We build gantries and screw-driven machine axes. Each axis needs a compact servomotor with planetary gearbox and shaft coupling, as one unit ready to bolt on.

1. We need 300 units a year. It is a middle-priced product: cost matters, but not above accuracy.
2. Output: 17 N m continuous, 40 N m peak, 600 rpm, endless in both directions. Motor power class 1,200 W.
3. Lost motion at the output shaft: at most 10 arcmin.
4. The unit hangs from our machine plate, axis horizontal. The plate has a 68 mm pilot bore and four holes for M6 screws on an 85 mm circle. The screws come from the machine's side.
5. It drives a 16 mm shaft with a 5 mm key. That shaft has its own bearings and may lie 0.15 mm off line. The coupling may reach 75 mm ahead of the mounting face.
6. Some machines fit a belt pulley where the coupling sits. The output shaft must then carry 500 N sideways, 15 mm ahead of the mounting face.
7. Room behind the mounting face: 230 mm long and 135 mm square. On one side the connectors, without cables, may reach 115 mm from the axis.
8. Mass: at most 6.5 kg.
9. Our amplifier gives three phases at 400 V, 3 A continuous and 7 A peak. It reads a resolver at 7 V, 10 kHz, and thermistors in the winding. Our cables have M17 connectors, 4 poles for power and 8 for signals.
10. The hall is at 25 °C, up to 35 °C in summer, with dust and oil mist. Full continuous torque is wanted all year.
11. Users don't lubricate. A fitter must be able to change the motor with hand tools, without opening the greased gears.
12. No load has to be held when the power is off.

**Design reasoning**

## What the motor must give

At 5:1, 600 rpm at the output is 3,000 rpm at the motor. I allow 95% in the gears and 0.15 N m for seals and bearings.

- Continuous: 17/(5 × 0.95) + 0.15 = 3.7 N m. I set 3.8 N m.
- Peak: 40/(5 × 0.95) + 0.15 = 8.6 N m. The amplifier is limited to 9 N m, which is 42 N m at the output, so everything downstream is sized for 42.

The other load cases are 500 N across the shaft, 0.15 mm of offset at the coupling, and heat. No load is held with the power off, so there is no brake.

## A small motor with gears, or a large one without

| Choice | Alternative, at the brief's limits | Taken |
|---|---|---|
| Torque | Direct drive: the stack grows from 40 to 40 × 17/3.8 = 179 mm. Its iron, copper and magnets alone weigh 0.048 × 179 + 0.2 for the end turns = 8.8 kg | Motor with one 5:1 stage |
| Gear | Offset pair, 18 and 90 teeth: axes 43 mm apart, so a 120 mm motor reaches 103 mm from the output axis, against 67.5 | Coaxial planetary stage with three planets |
| Output bearings | Two 12 mm deep-groove bearings side by side: 500 × 43.5/12 = 1,800 N on the front one | Angular contact pair, back to back: 700 N |
| Coupling | Rigid sleeve: the 0.15 mm offset goes into both sets of bearings | Metal bellows |

Motor, adapter plate, gearbox and coupling stand in line. The motor flange is 120 mm square and the gearbox 75 mm. The 6.5 mm adapter plate joins their bolt circles, and its single 70 mm bore centres both.

## Torque from a 40 mm stack

The rotor is 60 mm across and runs in a 61 mm bore, a gap of 0.5 mm. At a shear stress of 16.5 kPa in the gap, torque is 2π × 0.030² × 0.040 × 16,500 = 3.7 N m at the rotor's surface and 3.8 at the middle of the gap. Twelve tooth coils of 75 turns face ten magnets. I estimate 1.36 N m per ampere warm, so 2.8 A continuous and 6.6 A peak.

The length is for the summer. A 30 mm stack with 100 turns of 0.67 mm wire gives the same torque per ampere and the same 270 V at 3,000 rpm. But at 130 °C it loses 3 × 2.8² × 3.06 = 72 W in the copper and, by my estimate, 30 W in the iron. The winding then runs 105 K above the hall, and at 35 °C it reaches 140 °C, where the thermistors stop the drive. On 40 mm, 75 turns of 0.75 mm wire lose 3 × 2.8² × 2.17 = 51 W, and the iron 40 W. Taken in proportion, the winding's rise falls to 105 × 91/102 = 94 K, and the shell's from 80 to 71 K.

The stack is shrunk into the aluminium shell with 0.1 mm of grip. That is gone after 0.1/(11.5 × 10⁻⁶ × 100) = 87 K, near 107 °C, so retaining compound and a 3 mm pin hold it beyond. The pin alone would see 9,000/(50 × 7.07) = 25 MPa of shear.

The front bearing, a 6004, locates the rotor. The rear 6003 floats under a wave spring.

## Teeth that carry 42 N m

Module 0.8 with 18, 27 and 72 teeth gives 1 + 72/18 = 5, with the planets on an 18 mm radius.

- Each sun mesh carries 9/(3 × 0.0072) = 417 N.
- Bending in the sun's tooth is 417/(12 × 0.8 × 0.31) = 140 MPa. Notch, uneven sharing and flank pressure have to be worked out to ISO 6336 before release.
- Each planet pin carries 42/(3 × 0.018) = 780 N on a needle bearing, and the carrier holds the pin at both ends.
- The ring takes 42 × 72/90 = 34 N m. It is pressed into the housing and keyed by a knurl.

The sun rides on the motor's shaft, which can give sideways and let the planets share load. The hub's own bearing has 0.1 mm of float and carries the hub only while the motor is off.

## A motor that comes off a sealed gearbox

The sun is pressed into a hub with a slit sleeve. A closed collar squeezes two of its four jaws onto the 19 mm motor shaft with one radial M8 screw. At 12 N m the screw pushes with about 11 kN, which holds 2 × 0.12 × 11,000 × 0.0095 = 25 N m against the motor's 9. A key would add play here.

The screw lies under a plug in the gearbox's neck, so a straight driver reaches it. The collar's room is parted from the gears by a lip seal, so the grease stays in when the motor is drawn off.

## The output end

The bearings' load lines meet the axis 2 × (6 + 18 × tan 40°) = 42 mm apart. With the side load 37.5 mm ahead of their middle, the front one carries 500 × 58.5/42 = 700 N.

Carrier and shaft are one piece, so no joint there can slip. At the keyway a core of about 13 mm is left, with 16 × 42,000/(π × 13³) = 97 MPa of shear.

The bellows sees 42,000/(2π × 18² × 0.3) = 69 MPa of shear at its 36 mm root. Its bonded cuffs see 2.7 MPa. Each hub has a clamp screw, which takes up play, and a keyway as a second path.

## Pieces and how they are made

At 300 a year, casting dies for the housings don't pay. Stamping and moulding tools are kept for the laminations and end insulators.

| Pieces | Material | Process | What it asks of the shape |
|---|---|---|---|
| Gearbox housings, motor flange, rear shield, cap | 6061-T6 | Turned, milled, painted | Bearing seats turned with their spigots or ring seat |
| Motor shell | 6063-T6 | Extruded length, bored | Constant section, screw channels in the corners |
| Adapter plate | 6061-T6 | Milled | One through bore |
| Laminations, 80 per motor | M400-50A | Stamped | Rounded slot corners |
| End insulators | PPS-GF40 | Moulded | 1° draft, flat parting face |
| Motor shaft, carrier shaft, input hub | 42CrMo4 | Turned, hardened under the seals, ground | Undercuts where a seat meets its shoulder |
| Sun, planets | 16MnCr5 | Hobbed, case-hardened | Free run-out for the hob |
| Ring gear | 42CrMo4 | Turned, knurled, broached | Teeth right through |
| Clamp collar | 42CrMo4 | Turned, tapped | Closed ring |
| Rotor yoke | C45 | Turned, ten seats milled | Flats open at both ends |
| Magnet sleeve | Stainless 304 | Spun | Inward lip at one end, with a rounded corner |
| Coupling hubs | 6061-T6 | Turned, broached, slit | Through keyway |
| Rating plate | 5052-H32 | Laser-cut | Flat |

Bearings, seals, magnets, wire, resolver, connectors, bellows, screws and hot-surface signs are bought.

## Leads that let the rear shield come off

Both M17 sockets stand on top of the shell and are wired while it is open at both ends. The resolver's plug and the earth terminal pass through two 11 mm holes in the rear shield and are connected under the cap. The rear bearing can then be reached without cutting a lead. Three thermistors lie under the turns, one in each phase. No cable enters the gearbox.

## Order of assembly

1. Wind the stator, shrink it into the shell, pin it and wire the sockets.
2. Build the rotor, press it into the motor flange, guide the shell over it and close the rear shield.
3. Set the resolver's zero and close the cap.
4. Fit planets and pins to the carrier, then press the carrier into the output housing.
5. Turn the ring by hand on its loose nose until it drops over the planets, then press it home.
6. Fit hub and sun to the input housing, grease, and close the gearbox.
7. Bolt on adapter and motor, tighten the collar, stick on the hot-surface signs, and clamp on the coupling.

For service, the motor, its front seal and the coupling come off singly. The pressed ring is not meant to come out.

## Check against the brief

| Need | Verdict |
|---|---|
| 300 a year, middle price | Not costed; quotes and shop times are needed before release |
| 17 and 40 N m, 600 rpm, 1,200 W class | To be tested; 17.3 and 42 N m calculated, and 3.8 × 314 = 1,190 W at the motor. No stop or cable limits its turning |
| Lost motion 10 arcmin | Missed by reckoning, and to be tested. Worst planet: ((0.026 + 0.035)/2 + 0.02)/18 gives 9.6 arcmin before tooth errors. The 0.4 left is 0.002 mm at the planet pin, less than hobbed teeth warp in hardening. Before release, honing after hardening must be added for sun and planets, to a tooth thickness still to be worked out and at extra cost |
| Machine plate | Met: 68 mm pilot, four tapped M6 on 85 mm |
| Driven shaft, 0.15 mm off line | Met for the 16 mm bore and 5 mm keyway; bellows life to be tested, at an estimated 57 N side force |
| Coupling within 75 mm | Met, 66.2 mm |
| 500 N side load | Not shown yet. Shaft: 500 × 14 × 32/(π × 16³) = 17 MPa of bending at its shoulder, to be combined with torsion and notches. Front bearing: 700 N plus preload, to be set against the maker's static rating; bearing life to be tested |
| 230 mm long, 135 mm square | Met, 217.5 and 120 mm; the signal plug reaches 99 mm from the axis, and the power plug, not in the model, may stand 60 mm off the shell |
| 6.5 kg | 6.4 kg calculated, without grease and varnish; too close to call until the first unit is weighed |
| Amplifier and cables | Met for connectors (M17, 4 and 8 poles) and sensors; currents to be tested, estimated at 2.8 of 3 A and 6.6 of 7 A |
| Full torque at 25 °C | To be tested; winding estimated at 25 + 94 = 119 °C |
| Full torque at 35 °C | To be tested; winding estimated at 35 + 94 = 129 °C, and the thermistors stop the drive at 140 °C |
| Dust and oil mist | To be tested |
| No lubrication by users | Greased for life; that life is to be tested |
| Motor change | Met, through the plug's hole |
| No holding brake | Met, none fitted |

The weak spots are still open. The gear flanks are not finished after hardening, so lost motion overruns its 10 arcmin. The side grooves leave only 1.5 mm of housing wall over the joint's spigot; its strength under the motor's weight and the shaft's load must be calculated. In a hall at 35 °C the shell's estimated 106 °C is close to where the stator's shrink fit lets go. It also burns a hand, as does the gearbox at about 95 °C: both carry a hot-surface sign, and the instructions must say that the machine has to keep hands off them. Whether the buyer's machines can do so is still to be asked. The model doesn't have the one change due before release: its sun and planets are still without honing.

design.py (build123d, millimetres) builds the pieces and their assembly, and ends with product, the parts list, where each made piece names the folder of its shop programs. Its other words: bodies: what moves as one, the first standing still; joins: how the copies of a body hold; joints: a tree, each at 0 in the pose drawn; couples: gears, screws, belts and cables; cables: drawn only; order: each copy with the way it comes from, and how far; show: about six seconds of the product at work; stands: false if it is held, hung or bolted down; mounted: what a wall, door or bench holds; yearly: how many are made in a year; spec: the ratings, loads, sizes and flows of such a product; drives: what moves each axis; tolerances: datums, sizes and fits that matter, by piece. Part 1 of 3:

FILE: design.py
"""Servo actuator: AC servomotor, adapter plate, 5:1 planetary gearbox and bellows coupling, in line along y."""
import math

from build123d import *


# ---------------------------------------------------------------- fits, edges and threads
LEAD_IN = 0.5  # chamfer of bores, spigots and shaft ends
EDGE_BREAK = 0.4  # chamfer along the seams
PILOT_PLAY = 0.01  # off the pilots and spigots that keep rotor, sun and ring in line, H6/h5
CAP_PLAY = 0.06  # off the cap's spigot, H7/f7
SEAT_GRIP = 0.01  # bearing seats on the shafts, k5
NEEDLE_GRIP, PIN_OVER = 0.02, 0.01  # a planet's bore has the size of its cup's ring gauge (ISO 3245), and its pin is m6
HOUSING_GRIP = 0.025  # outer rings in aluminium, N6: tight to 65 C; retaining compound holds them beyond, with under 4 MPa at 100 C
REAR_FLOAT, IN_FLOAT = 0.01, 0.1  # play of the two outer rings that float; an O-ring round each keeps it from creeping
YOKE_GRIP, SUN_GRIP, PIN_GRIP = 0.035, 0.025, 0.025  # press fits between ground or reamed faces
STATOR_GRIP, RING_GRIP = 0.1, 0.08  # steel in aluminium, tight to 110 and 125 C; beyond, retaining compound and a pin hold the stator, and a knurl the ring
SLIP_PLAY = 0.02  # off a shaft that is clamped
GLUE_PLAY = 0.06  # on the diameter of a bonded seat
UNDERCUT_R, UNDERCUT_DEPTH = 0.5, 0.25  # run-out for the grinding wheel at a shoulder
CORD, CORD_DEPTH, CORD_ROOM = 1.5, 1.15, 4.2  # O-ring cord; its recess, and how much wider that is than the spigot
CORD_GROOVE_W = 2.15  # an O-ring's groove in a bearing seat
PITCH = {2: 0.4, 3: 0.5, 4: 0.7, 5: 0.8, 6: 1, 8: 1.25}  # metric coarse
CLEARANCE = {2: 2.4, 3: 3.4, 4: 4.5, 5: 5.5, 8: 9}
M3_THREAD, M3_DRILL, M4_THREAD, M4_DRILL = 6.5, 8, 8.2, 9.5  # depths of blind screw holes
BEARINGS = {6003: (17, 35, 10), 6004: (20, 42, 12), 6805: (25, 37, 7), 7005: (25, 47, 12)}  # bore, outside, width
BALLS = 10
BORE_CLIPS = {42: (44.5, 5.9, 4.1), 47: (49.5, 6.4, 4.4)}  # DIN 472: groove, lug, width
BORE_CLIP_T, BORE_CLIP_SLOT = 1.75, 1.85  # DIN 472
SHAFT_CLIP_GROOVE, SHAFT_CLIP_T, SHAFT_CLIP_SLOT = 23.9, 1.2, 1.3  # DIN 471 for 25
SNAP_GROOVE, SNAP_W, SNAP_T, SNAP_SLOT = 38.2, 2.3, 1.5, 1.6  # flat snap ring SB 37
SEAL_W, IN_SEAL_W = 7, 5  # lip seals

# ---------------------------------------------------------------- motor, outside
FLANGE_SQUARE, FLANGE_CORNERS, FLANGE_T = 120, 162, 7
BOLT_CIRCLE = 140  # four M8
PILOT_D, PILOT_H = 70, 3  # motor and gearbox share the adapter's bore
SHELL_SQUARE, SHELL_CORNERS, SHELL_L = 110, 126, 79.5
SHIELD_T = 5
ADAPTER_T = 6.5
AXIS_HEIGHT = FLANGE_SQUARE / 2
TIE_CIRCLE, TIE_HOLE, TIE_SEAT_D, TIE_SINK, TIE_L = 113, 5, 8, 1, 90  # four M4 through the shell's corners
CAP_D, CAP_FLANGE_T, CAP_DOME_D, CAP_H, CAP_LID_T = 100, 3, 85, 14, 2
CAP_BORE, CAP_PILOT_H, CAP_CIRCLE = 80, 2, 92  # four M3

# ---------------------------------------------------------------- motor, inside; stations run rearward from the mounting face
FRONT_BORE, FRONT_OD, FRONT_W = BEARINGS[6004]
REAR_BORE, REAR_OD, REAR_W = BEARINGS[6003]
MOTOR_SEAL_OD, MOTOR_WEB_D, MOTOR_WEB_T = 35, 31, 1.5  # the seal is changed from the front
FRONT_BEARING_AT, FRONT_HUB_D, FRONT_HUB_END = 6, 52, 23
FRONT_SPIGOT_D, FRONT_SPIGOT_H = 96, 3
REAR_SPIGOT_H, REAR_HUB_D, REAR_WEB_D, REAR_WEB_T = 5, 44, 28, 1.8
STATOR_D, STATOR_BORE, STACK_AT = 100, 61, 24
LAMINATION_T, LAMINATIONS, SLOTS = 0.5, 80, 12
TOOTH_W, SLOT_MOUTH, SLOT_IN, SLOT_OUT, SLOT_R = 8, 3, 32, 45, 0.5  # slot: radial limits and corner radius
NOTCH_DEPTH, NOTCH_R, NOTCH_ANGLE = 1.5, 0.3, 270  # behind the lowest tooth: it clocks the laminations and takes the stator's pin
STATOR_PIN_D, STATOR_PIN_L, STATOR_PIN_GRIP = 3, 6, 0.02  # tight in the shell's hole and in the notch
LINER_T, LINER_OVER = 0.25, 3  # aramid paper, and how far it stands out of the stack: 3.25 of creepage to the iron
CLOSURE_T, CLOSURE_W, CLOSURE_OVER = 0.5, 7.8, 7  # it shuts the slot's mouth, with 3.15 of creepage, and its folded stem parts the two coils
INSULATOR_D, INSULATOR_BORE, INSULATOR_T, INSULATOR_ROOT_R, INSULATOR_DRAFT = 95, 61.2, 1.5, 0.4, 1  # one on each end of the stack
SADDLE_H, SADDLE_R, SADDLE_GROOVE, INNER_RIM_H, OUTER_RIM_H = 4, 0.75, 3.5, 8, 6  # the turns lie on its saddles, between its rims
COIL_IN, COIL_OUT, COIL_SIDE_IN, COIL_SIDE_OUT, COIL_END, COIL_R = 33, 43.2, 3.9, 6.6, 9, 6  # a coil's radial limits, build, overhang and corner
SENSOR_L, SENSOR_W, SENSOR_ANGLES = 9, 3, (30, -30, -90)  # a thermistor in a saddle's groove, under the turns, in each of phases W, V and U
POLES, MAGNET_W, MAGNET_FLOOR, MAGNET_CHAMFER = 10, 15.5, 25.8, 0.6  # each magnet has a flat seat between two ribs of the yoke
YOKE_D, MAGNET_PLAY = 56, 0.1  # over the ribs, and between them; the rotor is balanced to G2.5 by drilling the yoke's two ends
SLEEVE_D, SLEEVE_T, SLEEVE_R, SLEEVE_LIP_D, SLEEVE_PLAY = 60, 0.4, 0.8, 54, 0.2  # its lip stops on the magnets
YOKE_BORE, YOKE_COLLAR_D, REAR_SHOULDER_D, REAR_SHOULDER_L = 24, 26, 21, 2
MOTOR_SHAFT_D, MOTOR_SHAFT_L = 19, 35
WAVE_OD, WAVE_ID, WAVE_T, WAVE_H, WAVE_PRESS = 34.6, 29, 0.4, 1.7, 0.2  # 3 high when free; drawn a little into the bearing that it presses
RESOLVER_D, RESOLVER_L, RESOLVER_FLANGE_D, RESOLVER_FLANGE_T = 37, 16, 54, 2  # size 15
RESOLVER_ROTOR_D, RESOLVER_BORE, RESOLVER_SHOULDER_D, RESOLVER_CIRCLE = 24, 10, 14, 46
END_THREAD, END_DRILL = 10, 13  # M4 in the shaft's end
LEAD_R, LEAD_HOLE_D, LEAD_HOLE_ANGLES = 33, 11, (70, 115)  # holes in the rear shield that pass the resolver's plug and the earth's terminal
LEAD_PLUG, LEAD_PLUG_KEY, LEAD_PITCH = (9, 8, 5), 2, 2  # the resolver's plug: length, width and height; its key and its 2 x 3 contacts
HEADER_AT, HEADER_L, HEADER_WALL, HEADER_GRIP, HEADER_ANGLE = 15, 8, 0.75, 0.06, -60  # that plug's socket on the resolver, which grips its sides
EARTH_ANGLE = 200  # earth screw M4 under the cap
TERMINAL_T, TERMINAL_L, TERMINAL_BARREL, LOCK_WASHER_T = 0.8, 12, 3.2, 0.9
STACK_L = LAMINATIONS * LAMINATION_T
MAGNET_D = SLEEVE_D - 2 * SLEEVE_T - SLEEVE_PLAY
STATOR_PIN_AT = STACK_AT + STACK_L / 2
STATOR_PIN_SEAT = STATOR_PIN_D - STATOR_PIN_GRIP
SHIELD_AT = FLANGE_T + SHELL_L
REAR_BEARING_AT = STACK_AT + STACK_L + REAR_SHOULDER_L
RESOLVER_AT = REAR_BEARING_AT + REAR_W + WAVE_H + REAR_WEB_T
CAP_AT = SHIELD_AT + SHIELD_T

# ---------------------------------------------------------------- connectors, M17 x 1 on a square flange
SOCKET_AT, SOCKET_APART = 74, 39
SOCKET_SQUARE, SOCKET_FLANGE_T, SOCKET_SCREWS = 21.5, 2, 16.6  # four M2
SOCKET_D, SOCKET_H, SOCKET_BORE, SOCKET_FLOOR = 17, 22, 14.5, 10
SOCKET_HOLE, SOCKET_TAIL, M2_THREAD, M2_DRILL = 14, 5, 4.6, 5.2  # hole in the shell, contact tails, screw holes
POWER_PINS, SIGNAL_PINS = (4, 2, 7), (8, 1, 9)  # count, diameter, circle
NUT_D, NUT_L, KNURLS = 23, 15, 48
POWER_RING_AT, PLUG_AT = 12, 5
GASKET_T, GASKET_OVER, SOCKET_COLLAR_D, SOCKET_COLLAR_H = 0.6, 0.3, 19, 0.8  # under the flange, and round the barrel's foot
PLUG_D, PLUG_L, PLUG_END_D, PLUG_TAPER_L, GLAND_FLATS, GLAND_L = 20, 35, 18, 8, 17, 4
PLUG_FLATS, PLUG_FLATS_AT, PLUG_FLATS_ANGLE = 18, 23, -20  # for a spanner; they run out in the taper
CABLE_D, CABLE_PAIR_D = 10, 3.2
CABLE_WAY = [(0, 0, 0), (0, 0, 3), (19, -2, 32), (63, -11, 51)]  # from inside the gland to its cut end, in bends of three diameters or more

# ---------------------------------------------------------------- gearbox, outside
GEAR_SQUARE, GEAR_CORNERS, JOINT_CORNERS = 75, 100, 103
GEAR_CIRCLE = 90  # four M5 to the adapter, and four M4 across the joint in line with them
IN_FLANGE_T, IN_NECK_L, JOINT_T = 6, 23, 7
IN_NECK, IN_NECK_BEVELS = 66, 70.5  # across the flats and across the bevels
LUG_L, LUG_INSIDE = 13, 26.5
BLOCK, BLOCK_BEVELS, BLOCK_L = 72, 85.5, 27.5
OUT_NECK, OUT_NECK_BEVELS, OUT_NECK_L = 60, 65.5, 28.5
OUT_FLANGE_T, OUT_PILOT_D, OUT_PILOT_H, OUT_CIRCLE = 6.5, 68, 2, 85  # mounting face: pilot h7, four M6
OUT_COUNTERSINK = 7
FIELD_DEPTH, GROOVE_DEPTH, GROOVE_W, GROOVE_PITCH, SPINE_W, RIM_W = 0.8, 2, 3.4, 6.8, 5, 1
RELIEF_R = 1.6  # the cutter's corner in fields and grooves
IN_GROOVES, BLOCK_GROOVES, OUT_GROOVES = (10.5, 3), (8.9, 4), (38.1, 4)  # the first one's middle from the housing's datum, count
SIDE_GROOVE_TOP = 21  # side grooves stop under the rod holes
ROD_AT, ROD_HEIGHT, ROD_D, ROD_DEPTH, SET_SCREW_X = 13.5, 28, 6, 10, 31  # holes in the upper lugs, each with a set screw M4
PLUG_Z, PLUG_LAND, PLUG_THREAD, PLUG_RING_T = 17.5, 17, 10, 1  # DIN 908 M10 x 1, over the clamp screw
PLATE_W, PLATE_L, PLATE_T, PLATE_R, PLATE_AT = 42, 21, 0.5, 2, 22.3  # rating plate
SIGN_R, SIGN_CORNER, SIGN_U, SIGN_AT = 13, 1.5, -17.5, 20.3  # hot-surface sign: a triangle, and its middle in a side field of the output housing
IN_L = IN_FLANGE_T + IN_NECK_L + JOINT_T
BLOCK_END = JOINT_T + BLOCK_L
OUT_FLANGE_AT = BLOCK_END + OUT_NECK_L
OUT_L = OUT_FLANGE_AT + OUT_FLANGE_T
JOINT_AT = ADAPTER_T + IN_L

# ---------------------------------------------------------------- gearbox, inside; stations run forward from the motor's mounting face
# The flanks of sun and planets want honing after the quench; the shop's grinder takes no teeth, so they are hobbed to size
MODULE, PRESSURE_ANGLE = 0.8, 20
TOOTH_THINNING, QUENCH_GROWTH = 0.018, 0.00075  # sun and planets are hobbed this thin and grow by this share; they are drawn as hardened
RING_THINNING = 0.028  # the ring is broached with more room, since its housing closes it, most on the diagonals
SUN_TEETH, PLANET_TEETH, PLANETS = 18, 27, 3
RING_TEETH = SUN_TEETH + 2 * PLANET_TEETH
RATIO, PLANET_RATIO = 1 + RING_TEETH / SUN_TEETH, -RING_TEETH / PLANET_TEETH
ORBIT = MODULE * (SUN_TEETH + PLANET_TEETH) / 2
JOINT_SPIGOT_D = 65
RING_D, RING_W, RING_AT, RING_END_PLAY = 64.5, 17, 53.5, 0.2
RING_BORE, RING_CHAMFER = 56.3, 1  # its tips are cut back from the planets' roots
RING_NOSE_L, RING_NOSE_PLAY = 4, 0.1  # on this loose nose it is turned by hand until it drops over the planets, and only then pressed
RING_KNURL_L = 4  # a straight knurl 0.8 on its rear end keys it into the housing at any angle; it is left plain here
CHIP_GROOVE_D, CHIP_GROOVE_W = 63.7, 1.1  # it gives the knurl a square front, which cuts its own way and doesn't squeeze the ring, and it keeps the chips
GEAR_ROOM_D, CLAMP_ROOM_D = 56, 56
PLANET_W, THRUST_T, THRUST_D, PLANET_END_PLAY = 12, 1.2, 14, 0.2
THRUST_SINK, THRUST_PLAY = 0.7, 0.2  # a recess in each end of a planet carries its washer into the carrier
PIN_D, NEEDLE_OD, NEEDLE_L, NEEDLE_D, NEEDLES, CUP_WALL = 8, 12, 10, 1.5, 15, 0.5  # needle bearing HK0810
CARRIER_AT, CARRIER_D, CARRIER_L, CARRIER_CHEEK_T = 50.5, 52, 23, 3.3
CARRIER_BORE, CARRIER_BORE_L, WINDOW_W, WINDOW_R, WINDOW_FLOOR = 22, 18, 30.4, 3.2, 5
CARRIER_SHOULDER_D, CARRIER_CLEAR = 29, 0.5
PIN_L, PIN_LEAD_IN, PIN_VENT = 22, 0.3, 3  # a planet's pin stops on its hole's floor, and is driven out through the vent
# Two angular contact bearings of 40 degrees, back to back: their lines of load meet the axis 42 apart, so 500 N on the shaft puts 700 N on the front one
OUT_BORE, OUT_OD, OUT_W = BEARINGS[7005]
OUT_BEARING_AT, SHIM_D, SHIM_T = 77.5, 35, 1  # the fits preload the pair, and the shim is picked so that the circlip holds it so
OUT_WEB_D, OUT_WEB_T = 38, 3
OUT_SEAL_OD, SEAL_LAND_OUT = 40, 1  # the seal's land stands this far out of the flange
OUT_SHAFT_D, OUT_SHAFT_L = 16, 30
KEY_W, KEY_L, KEY_AT, KEY_FLOOR, KEY_ROOF = 5, 20, 130, 5, 10.3  # DIN 6885: its middle, and the keyways' limits from the axis
# The motor's shaft carries hub and sun, and gives enough (4 N a micron) for the planets to share the load. The input bearing floats, and holds the hub while the motor is off
IN_BORE, IN_OD, IN_W = BEARINGS[6805]
IN_BEARING_AT, IN_LIP_D, IN_LIP_T, IN_SEAL_OD, IN_SEAL_AT, SNAP_AT = 40, 35, 1.5, 40, 32, 38
HUB_L, HUB_SLEEVE_D, HUB_LAND_D, HUB_SLIT_L = 33.5, 23, 28, 16
COLLAR_D, COLLAR_W, COLLAR_SCREW_D, COLLAR_SCREW_L = 44, 15, 8, 10  # a closed ring; its radial screw lies in line with the plug's hole
JAW_SEAT_D, JAW_SEAT_DEPTH = 8.5, 0.5  # the screw's tip bears on one jaw of the hub, and the ring on the opposite one
COLLAR_PIN_D, COLLAR_PIN_L, JAW_HOLE = 3, 12, 3.5  # a spring pin, loose in that jaw, keeps the collar on the hub and clocks it
COLLAR_BALANCE_D, COLLAR_BALANCE_DEPTH, COLLAR_BALANCE_APART = 3, 5, 9  # two holes beside the pin balance the screw's socket
SUN_SHANK_D, SUN_SHANK_L, SUN_NECK_D, SUN_NECK_L, SUN_W = 10, 11, 12, 3.5, 13.5
SLIT_W = 1.5
HUB_AT = ADAPTER_T + PLUG_Z - COLLAR_W / 2
HUB_SEAT_D = IN_BORE + SEAT_GRIP - SUN_GRIP * SUN_SHANK_D / IN_BORE  # the sun's shank swells this seat to its k5
PIN_HOLE = PIN_D + PIN_OVER - PIN_GRIP
WINDOW_H = PLANET_W + 2 * (THRUST_T - THRUST_SINK) + PLANET_END_PLAY
PLANET_AT = CARRIER_AT + CARRIER_CHEEK_T + (WINDOW_H - PLANET_W) / 2
OUT_BEARING_END = OUT_BEARING_AT + 2 * OUT_W
OUT_FACE_AT = JOINT_AT + OUT_L
RING_FLOOR = RING_AT + RING_W - JOINT_AT

# ---------------------------------------------------------------- bellows coupling
COUPLING_AT, COUPLING_D, CLAMP_L, BAND_D, BAND_L = 120, 40, 14, 43, 5.5
CLAMP_SCREW_X, CLAMP_SEAT, CLAMP_COUNTERBORE = 13, 4.5, 9  # one M5
CROSS_SLIT_W, CROSS_SLIT_ANGLE = 2, 20  # it reaches this far past the lengthwise slit
BALANCE_D, BALANCE_DEPTH, BALANCE_ANGLES = 5, 1, (90, 180, 270)
KEYWAY_ANGLE = 90  # in the half of the hub that is not slit
OUTPUT_TURN, FAR_HUB_TURN = 7, 250  # how the output and the far hub stand
FOLDS, FOLD_PITCH, FOLD_D = 4, 4.2, 47.5
FOLD_ROOT_D = 36
BELLOWS_T = 0.3
COUPLING_HUB_L = CLAMP_L + BAND_L
CLAMP_Z = (CLAMP_L - CROSS_SLIT_W) / 2
BELLOWS_L = (FOLDS + 0.5) * FOLD_PITCH + BELLOWS_T
COUPLING_END = COUPLING_AT + 2 * COUPLING_HUB_L + BELLOWS_L

SIDES = (0, 90, 180, 270)
UP, DOWN = (Align.CENTER, Align.CENTER, Align.MIN), (Align.CENTER, Align.CENTER, Align.MAX)


# ================================================================ turned contours: (diameter, z) or (diameter, z, chamfer), z rising
def steps(start, *lengths):
    """A stepped contour from z = start through (diameter, end) pairs, with a lead-in at both ends."""
    corners = []
    for d, end in lengths:
        corners += [(d, start), (d, end)]
        start = end
    return [(*corners[0], LEAD_IN), *corners[1:-1], (*corners[-1], LEAD_IN)]


def eased(contour, *corners, by=LEAD_IN):
    """The contour with a chamfer at the corners that have these numbers."""
    return [(*c[:2], by) if i in corners or i - len(contour) in corners else c for i, c in enumerate(contour)]


def undercuts(contour, *corners):
    """(diameter, z) of the lowest point of the undercut in each of these inside corners."""
    return [(contour[i][0] - 2 * UNDERCUT_DEPTH, contour[i][1] + (-UNDERCUT_R if i % 2 else UNDERCUT_R)) for i in corners]


def cord_groove(d, z):
    """(diameter, z, width) of the groove for an O-ring round the bearing of diameter d whose middle lies at z."""
    return d + 2 * CORD_DEPTH, z - CORD_GROOVE_W / 2, CORD_GROOVE_W


def chamfered(corners):
    """(radius, z) points round a closed contour, with its chamfers drawn out."""
    ring, points = [Vector(c[0] / 2, c[1]) for c in corners], []
    for i, corner in enumerate(corners):
        if len(corner) > 2 and corner[2]:
            points += [ring[i] + (ring[k % len(ring)] - ring[i]).normalized() * corner[2] for k in (i - 1, i + 1)]
        else:
            points.append(ring[i])
    return [(p.X, p.Y) for p in points]


def half_section(outside, bore=None, relieved=()):
    """The sketch that is revolved about Z."""
    bore = bore or [(0, outside[0][1]), (0, outside[-1][1])]
    with BuildSketch(Plane.XZ, mode=Mode.PRIVATE) as section:
        Polygon(*chamfered(outside + bore[::-1]), align=None)
        for d, z in relieved:
            with Locations((d / 2 + 2 * UNDERCUT_R, z)):
                SlotOverall(4 * UNDERCUT_R, 2 * UNDERCUT_R, mode=Mode.SUBTRACT)
    return section.sketch


FLANGE_OUTSIDE = steps(-PILOT_H, (PILOT_D - PILOT_PLAY, 0), (FLANGE_CORNERS, FLANGE_T), (FRONT_SPIGOT_D - PILOT_PLAY, FLANGE_T + FRONT_SPIGOT_H), (FRONT_HUB_D, FRONT_HUB_END))
FLANGE_OUTSIDE = eased(FLANGE_OUTSIDE, 5)
FLANGE_BORE = steps(-PILOT_H, (MOTOR_SEAL_OD, FRONT_BEARING_AT - MOTOR_WEB_T), (MOTOR_WEB_D, FRONT_BEARING_AT), (FRONT_OD - HOUSING_GRIP, FRONT_HUB_END))
FLANGE_GROOVE = (BORE_CLIPS[FRONT_OD][0], FRONT_BEARING_AT + FRONT_W, BORE_CLIP_SLOT)  # diameter, z, width

SHELL_BORE = steps(0, (FRONT_SPIGOT_D + CORD_ROOM, CORD_DEPTH), (FRONT_SPIGOT_D, STACK_AT - FLANGE_T), (STATOR_D, SHELL_L - CORD_DEPTH), (STATOR_D + CORD_ROOM, SHELL_L))
SHELL_BORE = eased(eased(SHELL_BORE, 0, -1, by=0), 2, 5, by=0.3)

SHIELD_NOSE, RESOLVER_FLOOR, SHIELD_END = REAR_BEARING_AT - SHIELD_AT, RESOLVER_AT - SHIELD_AT, SHIELD_T + CAP_PILOT_H
SHIELD_OUTSIDE = eased(steps(SHIELD_NOSE, (REAR_HUB_D, -REAR_SPIGOT_H), (STATOR_D - PILOT_PLAY, 0), (SHELL_CORNERS, SHIELD_T), (CAP_BORE - CAP_PLAY, SHIELD_END)), 2)
SHIELD_BORE = steps(SHIELD_NOSE, (REAR_OD + REAR_FLOAT, RESOLVER_FLOOR - REAR_WEB_T), (REAR_WEB_D, RESOLVER_FLOOR), (RESOLVER_D, SHIELD_END))
SHIELD_GROOVE = cord_groove(REAR_OD, SHIELD_NOSE + REAR_W / 2)

CAP_OUTSIDE = eased(steps(0, (CAP_D, CAP_FLANGE_T), (CAP_DOME_D, CAP_H)), 1)
CAP_INSIDE = [(CAP_BORE + CORD_ROOM, 0), (CAP_BORE + CORD_ROOM, CORD_DEPTH), (CAP_BORE, CORD_DEPTH, 0.3), (CAP_BORE, CAP_H - CAP_LID_T), (0, CAP_H - CAP_LID_T), (0, CAP_H)]

MOTOR_SHAFT_END = RESOLVER_AT + RESOLVER_L - 0.5  # short of the resolver's rotor, so that the screw clamps it
MOTOR_SHAFT_OUTSIDE = eased(steps(
    -MOTOR_SHAFT_L, (MOTOR_SHAFT_D - SLIP_PLAY, -PILOT_H), (FRONT_BORE + SEAT_GRIP, FRONT_BEARING_AT + FRONT_W), (YOKE_COLLAR_D, STACK_AT),
    (YOKE_BORE + YOKE_GRIP, STACK_AT + STACK_L), (REAR_SHOULDER_D, REAR_BEARING_AT), (REAR_BORE + SEAT_GRIP, REAR_BEARING_AT + REAR_W + LEAD_IN),
    (RESOLVER_SHOULDER_D, RESOLVER_AT), (RESOLVER_BORE - SLIP_PLAY, MOTOR_SHAFT_END)), 2, 7, 11, by=0.3)
MOTOR_SHAFT_UNDERCUTS = undercuts(MOTOR_SHAFT_OUTSIDE, 3, 6, 10, 14)

YOKE_OUTSIDE, YOKE_INSIDE = steps(0, (YOKE_D, STACK_L)), steps(0, (YOKE_BORE, STACK_L))

IN_SPIGOT_END = RING_AT - RING_END_PLAY - ADAPTER_T
IN_OUTSIDE = steps(-PILOT_H, (PILOT_D - PILOT_PLAY, 0), (GEAR_CORNERS, IN_L - JOINT_T), (JOINT_CORNERS, IN_L), (JOINT_SPIGOT_D - PILOT_PLAY, IN_SPIGOT_END))
IN_INSIDE = eased(steps(
    -PILOT_H, (CLAMP_ROOM_D, IN_SEAL_AT - ADAPTER_T), (IN_SEAL_OD, IN_SEAL_AT + IN_SEAL_W - ADAPTER_T), (IN_OD + IN_FLOAT, IN_BEARING_AT + IN_W - ADAPTER_T),
    (IN_LIP_D, IN_BEARING_AT + IN_W + IN_LIP_T - ADAPTER_T), (GEAR_ROOM_D, IN_SPIGOT_END)), 2)
IN_INSIDE = eased(IN_INSIDE, 4, by=0.3)
IN_SEAT_GROOVES = [(SNAP_GROOVE, SNAP_AT - ADAPTER_T, SNAP_SLOT), cord_groove(IN_OD, IN_BEARING_AT + IN_W / 2 - ADAPTER_T)]

OUT_OUTSIDE = steps(0, (JOINT_CORNERS, JOINT_T), (GEAR_SQUARE * 1.42, JOINT_T + LUG_L), (GEAR_CORNERS, OUT_L), (OUT_PILOT_D - PILOT_PLAY, OUT_L + OUT_PILOT_H))
OUT_OUTSIDE = eased(OUT_OUTSIDE, 0, by=0)
OUT_INSIDE = steps(
    0, (JOINT_SPIGOT_D + CORD_ROOM, CORD_DEPTH), (JOINT_SPIGOT_D, RING_AT - JOINT_AT), (RING_D, RING_FLOOR), (GEAR_ROOM_D, CARRIER_AT + CARRIER_L + CARRIER_CLEAR - JOINT_AT),
    (OUT_OD - HOUSING_GRIP, OUT_BEARING_END - JOINT_AT), (OUT_WEB_D, OUT_BEARING_END + OUT_WEB_T - JOINT_AT), (OUT_SEAL_OD, OUT_L + OUT_PILOT_H))
OUT_INSIDE = eased(eased(OUT_INSIDE, 0, by=0), 2, 8, by=0.3)
OUT_INSIDE[4] = (RING_D, RING_AT - JOINT_AT + LEAD_IN)  # a cone leads the ring into its seat
OUT_GROOVE = (BORE_CLIPS[OUT_OD][0], OUT_BEARING_AT - BORE_CLIP_SLOT - JOINT_AT, BORE_CLIP_SLOT)

HUB_OUTSIDE = steps(0, (HUB_SLEEVE_D - SLIP_PLAY, COLLAR_W), (HUB_LAND_D, IN_BEARING_AT - HUB_AT), (HUB_SEAT_D, HUB_L))
HUB_OUTSIDE = eased(eased(HUB_OUTSIDE, 0, by=0.3), 3)
HUB_INSIDE = steps(0, (MOTOR_SHAFT_D, MOTOR_SHAFT_L + 1 - HUB_AT), (SUN_SHANK_D, HUB_L))
HUB_INSIDE = eased(HUB_INSIDE, 0, -1, by=0.4)
HUB_GROOVE = (SHAFT_CLIP_GROOVE, IN_BEARING_AT + IN_W - HUB_AT, SHAFT_CLIP_SLOT)
HUB_UNDERCUTS = undercuts(HUB_OUTSIDE, 4)
HUB_ROOT = (*HUB_OUTSIDE[1], 0.5)  # a shoulder's root: diameter, z, radius

COLLAR_OUTSIDE, COLLAR_INSIDE = steps(0, (COLLAR_D, COLLAR_W)), steps(0, (HUB_SLEEVE_D, COLLAR_W))
SUN_OUTSIDE = eased(steps(-SUN_SHANK_L, (SUN_SHANK_D + SUN_GRIP, 0), (SUN_NECK_D, SUN_NECK_L), (MODULE * (SUN_TEETH + 2), SUN_NECK_L + SUN_W)), 4)
SUN_UNDERCUTS = undercuts(SUN_OUTSIDE, 1)
PLANET_OUTSIDE = steps(0, (MODULE * (PLANET_TEETH + 2), PLANET_W))
PLANET_INSIDE = steps(0, (THRUST_D + THRUST_PLAY, THRUST_SINK), (NEEDLE_OD - NEEDLE_GRIP, PLANET_W - THRUST_SINK), (THRUST_D + THRUST_PLAY, PLANET_W))
PLANET_INSIDE = eased(PLANET_INSIDE, 0, 2, 3, 5, by=0.2)
RING_OUTSIDE = [(RING_D + RING_GRIP, 0, LEAD_IN), (RING_D + RING_GRIP, RING_W - RING_NOSE_L - LEAD_IN), (RING_D - RING_NOSE_PLAY, RING_W - RING_NOSE_L), (RING_D - RING_NOSE_PLAY, RING_W, LEAD_IN)]
RING_INSIDE = eased(steps(0, (RING_BORE, RING_W)), -1, by=RING_CHAMFER)
RING_GROOVE = (CHIP_GROOVE_D, RING_KNURL_L, CHIP_GROOVE_W)

CARRIER_OUTSIDE = eased(steps(
    0, (CARRIER_D, CARRIER_L), (CARRIER_SHOULDER_D, OUT_BEARING_AT - CARRIER_AT), (OUT_BORE + SEAT_GRIP, OUT_FACE_AT + SEAL_LAND_OUT - CARRIER_AT),
    (OUT_SHAFT_D - SLIP_PLAY, OUT_FACE_AT + OUT_SHAFT_L - CARRIER_AT)), 1, 5)
CARRIER_INSIDE = [(CARRIER_BORE, 0, LEAD_IN), (CARRIER_BORE, CARRIER_BORE_L), (0, CARRIER_BORE_L), (0, CARRIER_OUTSIDE[-1][1])]
CARRIER_GROOVE = (SHAFT_CLIP_GROOVE, OUT_BEARING_END + SHIM_T + SHAFT_CLIP_T - SHAFT_CLIP_SLOT - CARRIER_AT, SHAFT_CLIP_SLOT)
CARRIER_UNDERCUTS = undercuts(CARRIER_OUTSIDE, 4)
CARRIER_ROOTS = [(CARRIER_SHOULDER_D, CARRIER_L, 1.5), (*CARRIER_OUTSIDE[6], 1.5)]

COUPLING_OUTSIDE = steps(0, (COUPLING_D, CLAMP_L), (BAND_D - 2 * BELLOWS_T - GLUE_PLAY, COUPLING_HUB_L))
COUPLING_INSIDE = steps(0, (OUT_SHAFT_D, COUPLING_HUB_L))


# ================================================================ shared features
def polar(r, angle):
    return r * math.cos(math.radians(angle)), r * math.sin(math.radians(angle))


def corners(circle):
    """Four places on the diagonals."""
    return [polar(circle / 2, 45 + 90 * k) for k in range(4)]


def side(angle, level):
    """The plane at that level on the side that faces angle: its x runs across the side and its y along the axis."""
    out = Vector(*polar(1, angle))
    return Plane(out * level, x_dir=Vector(*polar(1, angle + 90)), z_dir=out)


def drilled(d, depth, thread=0):
    """A blind hole below z = 0, with the drill's point; tapped, it has the major diameter as deep as its thread."""
    core = d - PITCH[d] if thread else d
    mouth = [(d, -thread), (d, 0)] if thread else []
    with BuildPart(mode=Mode.PRIVATE) as hole:
        revolve(half_section([(0, -depth - 0.3 * core), (core, -depth), (core, -thread), *mouth], [(0, 0)]), Axis.Z)
    return hole.part


def groove_section(groove, to_d):
    """A circlip's groove, from its floor to the diameter to_d."""
    d, z, width = groove
    return half_section([(max(d, to_d), z), (max(d, to_d), z + width)], [(min(d, to_d), z), (min(d, to_d), z + width)])


def outer_edges(part, z):
    """The rim of the largest flat face at that height."""
    return max((f for f in part.faces().filter_by(Plane.XY) if abs(f.center().Z - z) < 1e-4), key=lambda f: f.area).outer_wire().edges()


def root_edge(part, root):
    """The circle in which a shoulder meets its shaft."""
    return part.edges().filter_by(GeomType.CIRCLE).filter_by(lambda e: abs(2 * e.radius - root[0]) + abs(e.center().Z - root[1]) < 1e-4)


def ribbing(level, start, end, grooves, spine=SPINE_W, reach=None):
    """Pockets (u0, u1, z0, z1, floor) of a ribbed side: a shallow field on each side of the spine, with its grooves."""
    first, count = grooves
    reach, pockets = reach or (level - 8, level - 8), []
    for u0, u1 in ((-reach[0], -spine / 2), (spine / 2, reach[1])):
        pockets.append((u0, u1, start, end, level - FIELD_DEPTH))
        pockets += [(u0, u1, z - GROOVE_W / 2, z + GROOVE_W / 2, level - GROOVE_DEPTH) for z in (first + k * GROOVE_PITCH for k in range(count))]
    return pockets


def input_pockets(angle):
    """The spine is a wide land on the side of the plug."""
    return ribbing(IN_NECK / 2, IN_FLANGE_T + RIM_W, IN_L - JOINT_T - RIM_W, IN_GROOVES, PLUG_LAND if angle == 0 else SPINE_W)


def output_pockets(angle):
    """On top, one field takes the rating plate; on the two sides the ribs stop under the rod holes."""
    reach = {0: (LUG_INSIDE, SIDE_GROOVE_TOP), 180: (SIDE_GROOVE_TOP, LUG_INSIDE)}.get(angle, (LUG_INSIDE, LUG_INSIDE))
    block = ribbing(BLOCK / 2, JOINT_T, BLOCK_END - RIM_W, BLOCK_GROOVES, reach=reach)
    if angle == 90:
        block = [(-LUG_INSIDE, LUG_INSIDE, *block[0][2:]), *(p for p in block if p[4] < block[0][4])]
    return block + ribbing(OUT_NECK / 2, BLOCK_END + RIM_W, OUT_FLANGE_AT - RIM_W, OUT_GROOVES)


def floors(pockets):
    return sorted({p[4] for p in pockets(0)})


def pocket_faces(pockets, floor):
    """The outlines of the pockets that have this floor, on all four sides."""
    faces = []
    for angle in SIDES:
        for u0, u1, z0, z1, level in pockets(angle):
            if level == floor:
                with BuildSketch(side(angle, floor), mode=Mode.PRIVATE) as sketch, Locations(((u0 + u1) / 2, (z0 + z1) / 2)):
                    RectangleRounded(u1 - u0, z1 - z0, RELIEF_R)
                faces.append(sketch.sketch.face())
    return Sketch(faces)


def bevelled_waste(z, flats, bevels):
    """All that lies outside a square with bevelled corners."""
    with BuildSketch(Plane.XY.offset(z), mode=Mode.PRIVATE) as waste:
        Circle(GEAR_SQUARE)
        with BuildSketch(mode=Mode.SUBTRACT):
            Rectangle(flats, flats)
            Rectangle(bevels, bevels, rotation=45, mode=Mode.INTERSECT)
    return waste.sketch


def flank(teeth, inner, outer, thinning):
    """(radius, angle from the tooth's middle) up an involute flank."""
    alpha, pitch_r = math.radians(PRESSURE_ANGLE), MODULE * teeth / 2
    base = pitch_r * math.cos(alpha)
    half = (math.pi * MODULE / 2 - thinning) / (2 * pitch_r) + math.tan(alpha) - alpha
    low, high = (math.sqrt(max((r / base) ** 2 - 1, 0)) for r in (inner, outer))
    rolls = [low + (high - low) * k / 4 for k in range(5)]
    return [(base * math.hypot(1, t), math.degrees(half - t + math.atan(t))) for t in rolls]


def gear_sketch(teeth, inner, outer, thinning):
    """A toothed outline between two radii, with a tooth on +x."""
    rise, step = flank(teeth, inner, outer, thinning), 360 / teeth
    foot, tip = rise[0][1], rise[-1][1]
    with BuildLine(mode=Mode.PRIVATE) as tooth:
        for way in (-1, 1):
            Spline(*[polar(r, way * a) for r, a in rise])
            if rise[0][0] > inner + 1e-6:
                Line(polar(inner, way * foot), polar(rise[0][0], way * foot))
        CenterArc((0, 0), outer, -tip, 2 * tip)
        CenterArc((0, 0), inner, foot, step - 2 * foot)
    return Face(Wire([edge.rotate(Axis.Z, k * step) for k in range(teeth) for edge in tooth.edges()]))


def spur_sketch(teeth):
    swell = QUENCH_GROWTH * MODULE * teeth * math.tan(math.radians(PRESSURE_ANGLE))
    return gear_sketch(teeth, MODULE * (teeth / 2 - 1.25), MODULE * (teeth / 2 + 1.1), TOOTH_THINNING - swell)


RING_GAPS = (RING_TEETH, MODULE * (RING_TEETH / 2 - 1.1), MODULE * (RING_TEETH / 2 + 1.25), -RING_THINNING)


def slot_corners(inset=0.0):
    """One side of a stator slot that lies along +x, from the tooth's tip to the yoke."""
    half = math.radians(180 / SLOTS)
    return [(x, x * math.tan(half) - (TOOTH_W / 2 + inset) / math.cos(half)) for x in (SLOT_IN + inset, SLOT_OUT - inset)]


def slot_outline(inset=0.0):
    (x0, y0), (x1, y1) = slot_corners(inset)
    return [(x0, -y0), (x1, -y1), (x1, y1), (x0, y0)]


def slot_sketch():
    """A stator slot along +x, with its mouth."""
    with BuildSketch(mode=Mode.PRIVATE) as slot:
        Polygon(*slot_outline(), align=None)
        fillet(slot.vertices(), SLOT_R)
        with Locations((SLOT_IN, 0)):
            Rectangle(2 * SLOT_MOUTH, SLOT_MOUTH)
    return slot.sketch


# ================================================================ motor
def make_motor_flange():
    with BuildPart() as flange:
        revolve(half_section(FLANGE_OUTSIDE, FLANGE_BORE), Axis.Z)
        revolve(groove_section(FLANGE_GROOVE, MOTOR_SEAL_OD), Axis.Z, mode=Mode.SUBTRACT)
        Box(FLANGE_SQUARE, FLANGE_SQUARE, FLANGE_SQUARE, mode=Mode.INTERSECT)
        chamfer(outer_edges(flange, 0) + outer_edges(flange, FLANGE_T), EDGE_BREAK)
        with Locations(*corners(BOLT_CIRCLE)):
            Hole(CLEARANCE[8] / 2)
        with Locations(*corners(TIE_CIRCLE)):
            Hole(4 / 2)
    return flange.part


SOCKET_PLACES = [(way * SOCKET_APART / 2, SOCKET_AT - FLANGE_T) for way in (-1, 1)]
SOCKET_SCREW_PLACES = [(a * SOCKET_SCREWS / 2, b * SOCKET_SCREWS / 2) for a in (-1, 1) for b in (-1, 1)]


def make_motor_shell():
    with BuildPart() as shell:
        revolve(half_section([(SHELL_CORNERS, 0), (SHELL_CORNERS, SHELL_L)], SHELL_BORE), Axis.Z)
        Box(SHELL_SQUARE, SHELL_SQUARE, SHELL_L, align=UP, mode=Mode.INTERSECT)
        with Locations(*corners(TIE_CIRCLE)):
            Hole(TIE_HOLE / 2)
        with Locations(side(90, SHELL_SQUARE / 2)), Locations(*SOCKET_PLACES):
            Hole(SOCKET_HOLE / 2, SHELL_SQUARE / 4)
            with Locations(*SOCKET_SCREW_PLACES):
                add(drilled(2, M2_DRILL, M2_THREAD), mode=Mode.SUBTRACT)
        with Locations(side(NOTCH_ANGLE, SHELL_SQUARE / 2)), Locations((0, STATOR_PIN_AT - FLANGE_T)):
            Hole(STATOR_PIN_SEAT / 2, SHELL_SQUARE / 4)
    return shell.part


RESOLVER_SCREW_PLACES = [(way * RESOLVER_CIRCLE / 2, 0) for way in (1, -1)]
LEAD_HOLE_PLACES, EARTH_PLACE = [polar(LEAD_R, angle) for angle in LEAD_HOLE_ANGLES], polar(LEAD_R, EARTH_ANGLE)


def make_rear_shield():
    with BuildPart() as shield:
        revolve(half_section(SHIELD_OUTSIDE, SHIELD_BORE), Axis.Z)
        revolve(groove_section(SHIELD_GROOVE, REAR_WEB_D), Axis.Z, mode=Mode.SUBTRACT)
        Box(SHELL_SQUARE, SHELL_SQUARE, SHELL_SQUARE, mode=Mode.INTERSECT)
        chamfer(outer_edges(shield, 0) + outer_edges(shield, SHIELD_T), EDGE_BREAK)
        with Locations((0, 0, SHIELD_T)):
            with Locations(*corners(TIE_CIRCLE)):
                CounterBoreHole(CLEARANCE[4] / 2, TIE_SEAT_D / 2, TIE_SINK)
            with Locations(*corners(CAP_CIRCLE)):
                add(drilled(3, M3_DRILL, M3_THREAD), mode=Mode.SUBTRACT)
        with Locations((0, 0, SHIELD_END)), Locations(*RESOLVER_SCREW_PLACES):
            add(drilled(3, M3_DRILL, M3_THREAD), mode=Mode.SUBTRACT)
        with Locations((*EARTH_PLACE, SHIELD_END)):
            add(drilled(4, M4_DRILL, M4_THREAD), mode=Mode.SUBTRACT)
        with Locations(*LEAD_HOLE_PLACES), Locations(Pos(0, 0, SHIELD_END), Location((0, 0, -REAR_SPIGOT_H), (180, 0, 0))):
            CounterSinkHole(LEAD_HOLE_D / 2, LEAD_HOLE_D / 2 + EDGE_BREAK, SHIELD_END + REAR_SPIGOT_H, 90)
    return shield.part


def make_resolver_cap():
    with BuildPart() as cap:
        revolve(half_section(CAP_OUTSIDE, CAP_INSIDE), Axis.Z)
        with Locations(*corners(CAP_CIRCLE)):
            Hole(CLEARANCE[3] / 2)
    return cap.part


def make_stator_lamination():
    with BuildPart() as lamination:
        with BuildSketch():
            Circle((STATOR_D + STATOR_GRIP) / 2)
            Circle(STATOR_BORE / 2, mode=Mode.SUBTRACT)
            with PolarLocations(0, SLOTS, 180 / SLOTS):
                add(slot_sketch(), mode=Mode.SUBTRACT)
            with PolarLocations(STATOR_D / 2, 1, NOTCH_ANGLE):
                RectangleRounded(2 * NOTCH_DEPTH, STATOR_PIN_SEAT, NOTCH_R, mode=Mode.SUBTRACT)
        extrude(amount=LAMINATION_T)
    return lamination.part


def make_end_insulator():
    lean, middle = 90 - INSULATOR_DRAFT, (INSULATOR_D + INSULATOR_BORE) / 4
    rims = ((INSULATOR_BORE / 2, SLOT_IN - INSULATOR_BORE / 2 - 0.05, INNER_RIM_H), (INSULATOR_D / 2 - INSULATOR_T, INSULATOR_T, OUTER_RIM_H))
    with BuildPart() as insulator:
        with BuildSketch(Plane.XZ) as section:
            with Locations((middle, 0)):
                Trapezoid((INSULATOR_D - INSULATOR_BORE) / 2, INSULATOR_T, lean, align=(Align.CENTER, Align.MIN))
            for r, width, height in rims:
                with Locations((r, 0)):
                    Trapezoid(width, height, lean, align=(Align.MIN, Align.MIN))
            fillet(section.vertices().group_by(Axis.Y)[1].sort_by_distance((middle, 0))[:2], INSULATOR_ROOT_R)
        revolve(axis=Axis.Z)
        with BuildSketch(*[side(360 * k / SLOTS, middle) for k in range(SLOTS)]) as saddle:
            Trapezoid(TOOTH_W - 0.1, SADDLE_H, lean, align=(Align.CENTER, Align.MIN))
            fillet(saddle.vertices().group_by(Axis.Y)[-1], SADDLE_R)
            with Locations((0, INSULATOR_T)):
                Trapezoid(SADDLE_GROOVE, SADDLE_H, 180 - lean, align=(Align.CENTER, Align.MIN), mode=Mode.SUBTRACT)
            fillet(saddle.vertices().group_by(Axis.Y)[1], INSULATOR_ROOT_R)
        extrude(amount=(INSULATOR_D - INSULATOR_BORE - INSULATOR_T) / 4 - 0.3, both=True)
        with BuildSketch(), PolarLocations(0, SLOTS, 180 / SLOTS):
            add(slot_sketch())
        extrude(amount=INNER_RIM_H, taper=-INSULATOR_DRAFT, mode=Mode.SUBTRACT)
    return insulator.part


def make_motor_shaft():
    with BuildPart() as shaft:
        revolve(half_section(MOTOR_SHAFT_OUTSIDE, relieved=MOTOR_SHAFT_UNDERCUTS), Axis.Z)
        with Locations((0, 0, MOTOR_SHAFT_END)):
            add(drilled(4, END_DRILL, END_THREAD), mode=Mode.SUBTRACT)
    return shaft.part


def make_rotor_yoke():
    with BuildPart() as yoke:
        revolve(half_section(YOKE_OUTSIDE, YOKE_INSIDE), Axis.Z)
        with PolarLocations(MAGNET_FLOOR, POLES):
            Box(YOKE_D / 2, MAGNET_W + MAGNET_PLAY, STACK_L, align=(Align.MIN, Align.CENTER, Align.MIN), mode=Mode.SUBTRACT)
    return yoke.part


def make_magnet_sleeve():
    with BuildPart() as sleeve:
        with BuildSketch(Plane.XZ):
            for r, z, corner, mode in ((SLEEVE_D / 2, -SLEEVE_T, SLEEVE_R + SLEEVE_T, Mode.ADD), (SLEEVE_D / 2 - SLEEVE_T, 0, SLEEVE_R, Mode.SUBTRACT)):
                with Locations((0, z)):
                    RectangleRounded(2 * r, 2 * STACK_L, corner, align=(Align.CENTER, Align.MIN), mode=mode)
            with Locations((SLEEVE_LIP_D / 2, STACK_L)):
                Rectangle(SLEEVE_D, SLEEVE_D, align=(Align.MIN, Align.MAX), mode=Mode.INTERSECT)
        revolve(axis=Axis.Z)
    return sleeve.part


# ================================================================ gearbox
def make_adapter_plate():
    with BuildPart() as plate:
        with BuildSketch():
            Rectangle(FLANGE_SQUARE, FLANGE_SQUARE)
            Circle(FLANGE_CORNERS / 2, mode=Mode.INTERSECT)
            Circle(PILOT_D / 2, mode=Mode.SUBTRACT)
        extrude(amount=ADAPTER_T)
        chamfer(plate.edges().filter_by(Plane.XY), EDGE_BREAK)
        with Locations(*corners(BOLT_CIRCLE)):
            Hole(CLEARANCE[8] / 2)
        with Locations(*corners(GEAR_CIRCLE)):
            Hole(5 / 2)
    return plate.part


def make_input_housing():
    with BuildPart() as housing:
        revolve(half_section(IN_OUTSIDE, IN_INSIDE), Axis.Z)
        for groove in IN_SEAT_GROOVES:
            revolve(groove_section(groove, IN_LIP_D), Axis.Z, mode=Mode.SUBTRACT)
        Box(GEAR_SQUARE, GEAR_SQUARE, FLANGE_SQUARE, mode=Mode.INTERSECT)
        chamfer(outer_edges(housing, IN_L), EDGE_BREAK)
        extrude(bevelled_waste(IN_FLANGE_T, IN_NECK, IN_NECK_BEVELS), IN_NECK_L, dir=(0, 0, 1), mode=Mode.SUBTRACT)
        for floor in floors(input_pockets):
            extrude(pocket_faces(input_pockets, floor), 2 * GROOVE_DEPTH, mode=Mode.SUBTRACT)
        with Locations(*corners(GEAR_CIRCLE)):
            Cylinder(CLEARANCE[5] / 2, IN_FLANGE_T, align=UP, mode=Mode.SUBTRACT)  # the key for the joint's screws passes here too
            Hole(CLEARANCE[4] / 2)
        with Locations(side(0, IN_NECK / 2)), Locations((0, PLUG_Z)):
            Hole(PLUG_THREAD / 2, IN_NECK / 4)
    return housing.part

def make_output_housing():
    with BuildPart() as housing:
        revolve(half_section(OUT_OUTSIDE, OUT_INSIDE), Axis.Z)
        revolve(groove_section(OUT_GROOVE, OUT_WEB_D), Axis.Z, mode=Mode.SUBTRACT)
        Box(GEAR_SQUARE, GEAR_SQUARE, FLANGE_SQUARE, align=UP, mode=Mode.INTERSECT)
        chamfer(outer_edges(housing, 0) + outer_edges(housing, OUT_L), EDGE_BREAK)
        with BuildSketch(Plane.XY.offset(JOINT_T)):  # the lugs stay flush with the joint on top only
            Rectangle(FLANGE_SQUARE, FLANGE_SQUARE)
            with Locations((0, -BLOCK / 2)):
                Rectangle(BLOCK, GEAR_SQUARE, align=(Align.CENTER, Align.MIN), mode=Mode.SUBTRACT)
        extrude(amount=LUG_L, mode=Mode.SUBTRACT)
        extrude(bevelled_waste(JOINT_T + LUG_L, BLOCK, BLOCK_BEVELS), BLOCK_L - LUG_L, dir=(0, 0, 1), mode=Mode.SUBTRACT)
        extrude(bevelled_waste(BLOCK_END, OUT_NECK, OUT_NECK_BEVELS), OUT_NECK_L, dir=(0, 0, 1), mode=Mode.SUBTRACT)
        for floor in floors(output_pockets):
            extrude(pocket_faces(output_pockets, floor), 2 * GROOVE_DEPTH, mode=Mode.SUBTRACT)
        with Locations(*[(*at, OUT_L) for at in corners(OUT_CIRCLE)]):
            CounterSinkHole(6 / 2, OUT_COUNTERSINK / 2, OUT_FLANGE_T, 90)
        with Locations(*[Location((*at, 0), (180, 0, 0)) for at in corners(GEAR_CIRCLE)]):
            add(drilled(4, M4_DRILL, M4_THREAD), mode=Mode.SUBTRACT)
        for angle, way in ((0, 1), (180, -1)):
            with Locations(side(angle, BLOCK / 2)), Locations((way * ROD_HEIGHT, ROD_AT)):
                add(drilled(ROD_D, ROD_DEPTH), mode=Mode.SUBTRACT)
            with Locations(side(90, GEAR_SQUARE / 2)), Locations((way * SET_SCREW_X, ROD_AT)):
                Hole(4 / 2, GEAR_SQUARE / 2 - ROD_HEIGHT)
    return housing.part


def make_rating_plate():
    with BuildPart() as plate:
        with BuildSketch():
            RectangleRounded(PLATE_W, PLATE_L, PLATE_R)
        extrude(amount=PLATE_T)
    return plate.part


def make_input_hub():
    with BuildPart() as hub:
        revolve(half_section(HUB_OUTSIDE, HUB_INSIDE, HUB_UNDERCUTS), Axis.Z)
        fillet(root_edge(hub, HUB_ROOT), HUB_ROOT[2])
        revolve(groove_section(HUB_GROOVE, HUB_LAND_D), Axis.Z, mode=Mode.SUBTRACT)
        with PolarLocations(0, 2, 45, 180):
            Box(COLLAR_D, SLIT_W, HUB_SLIT_L, align=UP, mode=Mode.SUBTRACT)
        for angle, d, depth in ((0, JAW_SEAT_D, JAW_SEAT_DEPTH), (180, JAW_HOLE, HUB_SLEEVE_D / 2)):
            with Locations(side(angle, HUB_SLEEVE_D / 2)), Locations((0, COLLAR_W / 2)):
                Hole(d / 2, depth)
    return hub.part


COLLAR_BALANCE_Z = [(COLLAR_W + way * COLLAR_BALANCE_APART) / 2 for way in (-1, 1)]


def make_clamp_collar():
    with BuildPart() as collar:
        revolve(half_section(COLLAR_OUTSIDE, COLLAR_INSIDE), Axis.Z)
        for angle, d in ((0, COLLAR_SCREW_D), (180, COLLAR_PIN_D)):
            with Locations(side(angle, COLLAR_D / 2)), Locations((0, COLLAR_W / 2)):
                Hole(d / 2, COLLAR_D / 2)
        with Locations(side(180, COLLAR_D / 2)), Locations(*[(0, z) for z in COLLAR_BALANCE_Z]):
            add(drilled(COLLAR_BALANCE_D, COLLAR_BALANCE_DEPTH), mode=Mode.SUBTRACT)
    return collar.part


def make_sun_gear():
    with BuildPart() as sun:
        revolve(half_section(SUN_OUTSIDE, relieved=SUN_UNDERCUTS), Axis.Z)
        extrude(spur_sketch(SUN_TEETH), SUN_NECK_L + SUN_W, dir=(0, 0, 1), both=True, mode=Mode.INTERSECT)
    return sun.part


def make_planet_gear():
    with BuildPart() as planet:
        revolve(half_section(PLANET_OUTSIDE, PLANET_INSIDE), Axis.Z)
        extrude(spur_sketch(PLANET_TEETH), PLANET_W, dir=(0, 0, 1), mode=Mode.INTERSECT)
    return planet.part


def make_ring_gear():
    with BuildPart() as ring:
        revolve(half_section(RING_OUTSIDE, RING_INSIDE), Axis.Z)
        revolve(groove_section(RING_GROOVE, JOINT_SPIGOT_D), Axis.Z, mode=Mode.SUBTRACT)
        extrude(gear_sketch(*RING_GAPS), RING_W, dir=(0, 0, 1), mode=Mode.SUBTRACT)
    return ring.part


PLANET_ANGLES = [360 * k / PLANETS for k in range(PLANETS)]


def make_carrier_shaft():
    with BuildPart() as carrier:
        revolve(half_section(CARRIER_OUTSIDE, CARRIER_INSIDE, CARRIER_UNDERCUTS), Axis.Z)
        for root in CARRIER_ROOTS:
            fillet(root_edge(carrier, root), root[2])
        revolve(groove_section(CARRIER_GROOVE, CARRIER_SHOULDER_D), Axis.Z, mode=Mode.SUBTRACT)
        for angle in PLANET_ANGLES:
            with BuildSketch(side(angle, WINDOW_FLOOR)), Locations((0, CARRIER_CHEEK_T + WINDOW_H / 2)):
                RectangleRounded(WINDOW_W, WINDOW_H, WINDOW_R)
            extrude(amount=CARRIER_D / 2, mode=Mode.SUBTRACT)
        with PolarLocations(ORBIT, PLANETS), Locations(Rot(180, 0, 0)):
            CounterSinkHole(PIN_HOLE / 2, PIN_D / 2 + PIN_LEAD_IN, PIN_L, 90)
            Hole(PIN_VENT / 2, CARRIER_L)
        with BuildSketch(side(0, KEY_FLOOR)), Locations((0, KEY_AT - CARRIER_AT)):
            SlotOverall(KEY_L, KEY_W, rotation=90)
        extrude(amount=KEY_W, mode=Mode.SUBTRACT)
    return carrier.part


# ================================================================ coupling
def make_coupling_hub():
    with BuildPart() as hub:
        revolve(half_section(COUPLING_OUTSIDE, COUPLING_INSIDE), Axis.Z)
        with Locations(Rot(0, 0, KEYWAY_ANGLE)):
            Box(KEY_ROOF, KEY_W, COUPLING_HUB_L, align=(Align.MIN, Align.CENTER, Align.MIN), mode=Mode.SUBTRACT)
        Box(COUPLING_D, SLIT_W, CLAMP_L - CROSS_SLIT_W / 2, align=(Align.MIN, Align.CENTER, Align.MIN), mode=Mode.SUBTRACT)
        with Locations(side(270, 0)), Locations((CLAMP_SCREW_X, CLAMP_Z)):  # counterbored from -y, tapped beyond the slit
            Cylinder(5 / 2, COUPLING_D, align=DOWN, mode=Mode.SUBTRACT)
            Cylinder(CLEARANCE[5] / 2, CLAMP_SEAT, align=UP, mode=Mode.SUBTRACT)
            with Locations((0, 0, CLAMP_SEAT)):
                Cylinder(CLAMP_COUNTERBORE / 2, COUPLING_D, align=UP, mode=Mode.SUBTRACT)
        with Locations(Location((0, 0, CLAMP_L), (0, 0, CROSS_SLIT_ANGLE))):  # the cross slit frees the jaw
            Box(2 * COUPLING_D, COUPLING_D, CROSS_SLIT_W, align=(Align.CENTER, Align.MAX, Align.MAX), mode=Mode.SUBTRACT)
        with Locations(*[side(angle, COUPLING_D / 2) for angle in BALANCE_ANGLES]), Locations((0, CLAMP_Z)):
            add(drilled(BALANCE_D, BALANCE_DEPTH), mode=Mode.SUBTRACT)
    return hub.part


# ================================================================ bought parts
def make_bellows():
    bend = FOLD_PITCH / 4
    crest, root = (FOLD_D - BELLOWS_T) / 2 - bend, (FOLD_ROOT_D + BELLOWS_T) / 2 + bend
    with BuildPart() as bellows:
        with BuildSketch(Plane.XZ):
            with BuildLine():
                for skin in (BELLOWS_T / 2, -BELLOWS_T / 2):
                    cuff = (BAND_D - BELLOWS_T) / 2 + skin
                    end = Polyline((cuff, -BAND_L), (cuff, BELLOWS_T / 2 + skin), (root, BELLOWS_T / 2 + skin)) @ 1
                    for k in range(2 * FOLDS + 1):
                        way, r = (1, crest) if k % 2 else (-1, root)
                        middle, radius = BELLOWS_T / 2 + (2 * k + 1) * bend, bend + way * skin
                        if k:
                            Line(end, (r, middle - radius))
                        end = ThreePointArc((r, middle - radius), (r + way * radius, middle), (r, middle + radius)) @ 1
                    Polyline(end, (cuff, end.Y), (cuff, BELLOWS_L + BAND_L))
                for z in (-BAND_L, BELLOWS_L + BAND_L):
                    Line((BAND_D / 2 - BELLOWS_T, z), (BAND_D / 2, z))
            make_face()
        revolve(axis=Axis.Z)
    return bellows.part


def make_slot_liner():
    with BuildPart() as liner:
        with BuildSketch():
            Polygon(*slot_outline(0.02), align=None)
            Polygon(*slot_outline(LINER_T), align=None, mode=Mode.SUBTRACT)
            fillet(vertices(), SLOT_R)
            with Locations((SLOT_IN, 0)):
                Rectangle(SLOT_MOUTH, SLOT_MOUTH, mode=Mode.SUBTRACT)
        extrude(amount=STACK_L + 2 * LINER_OVER)
    return liner.part
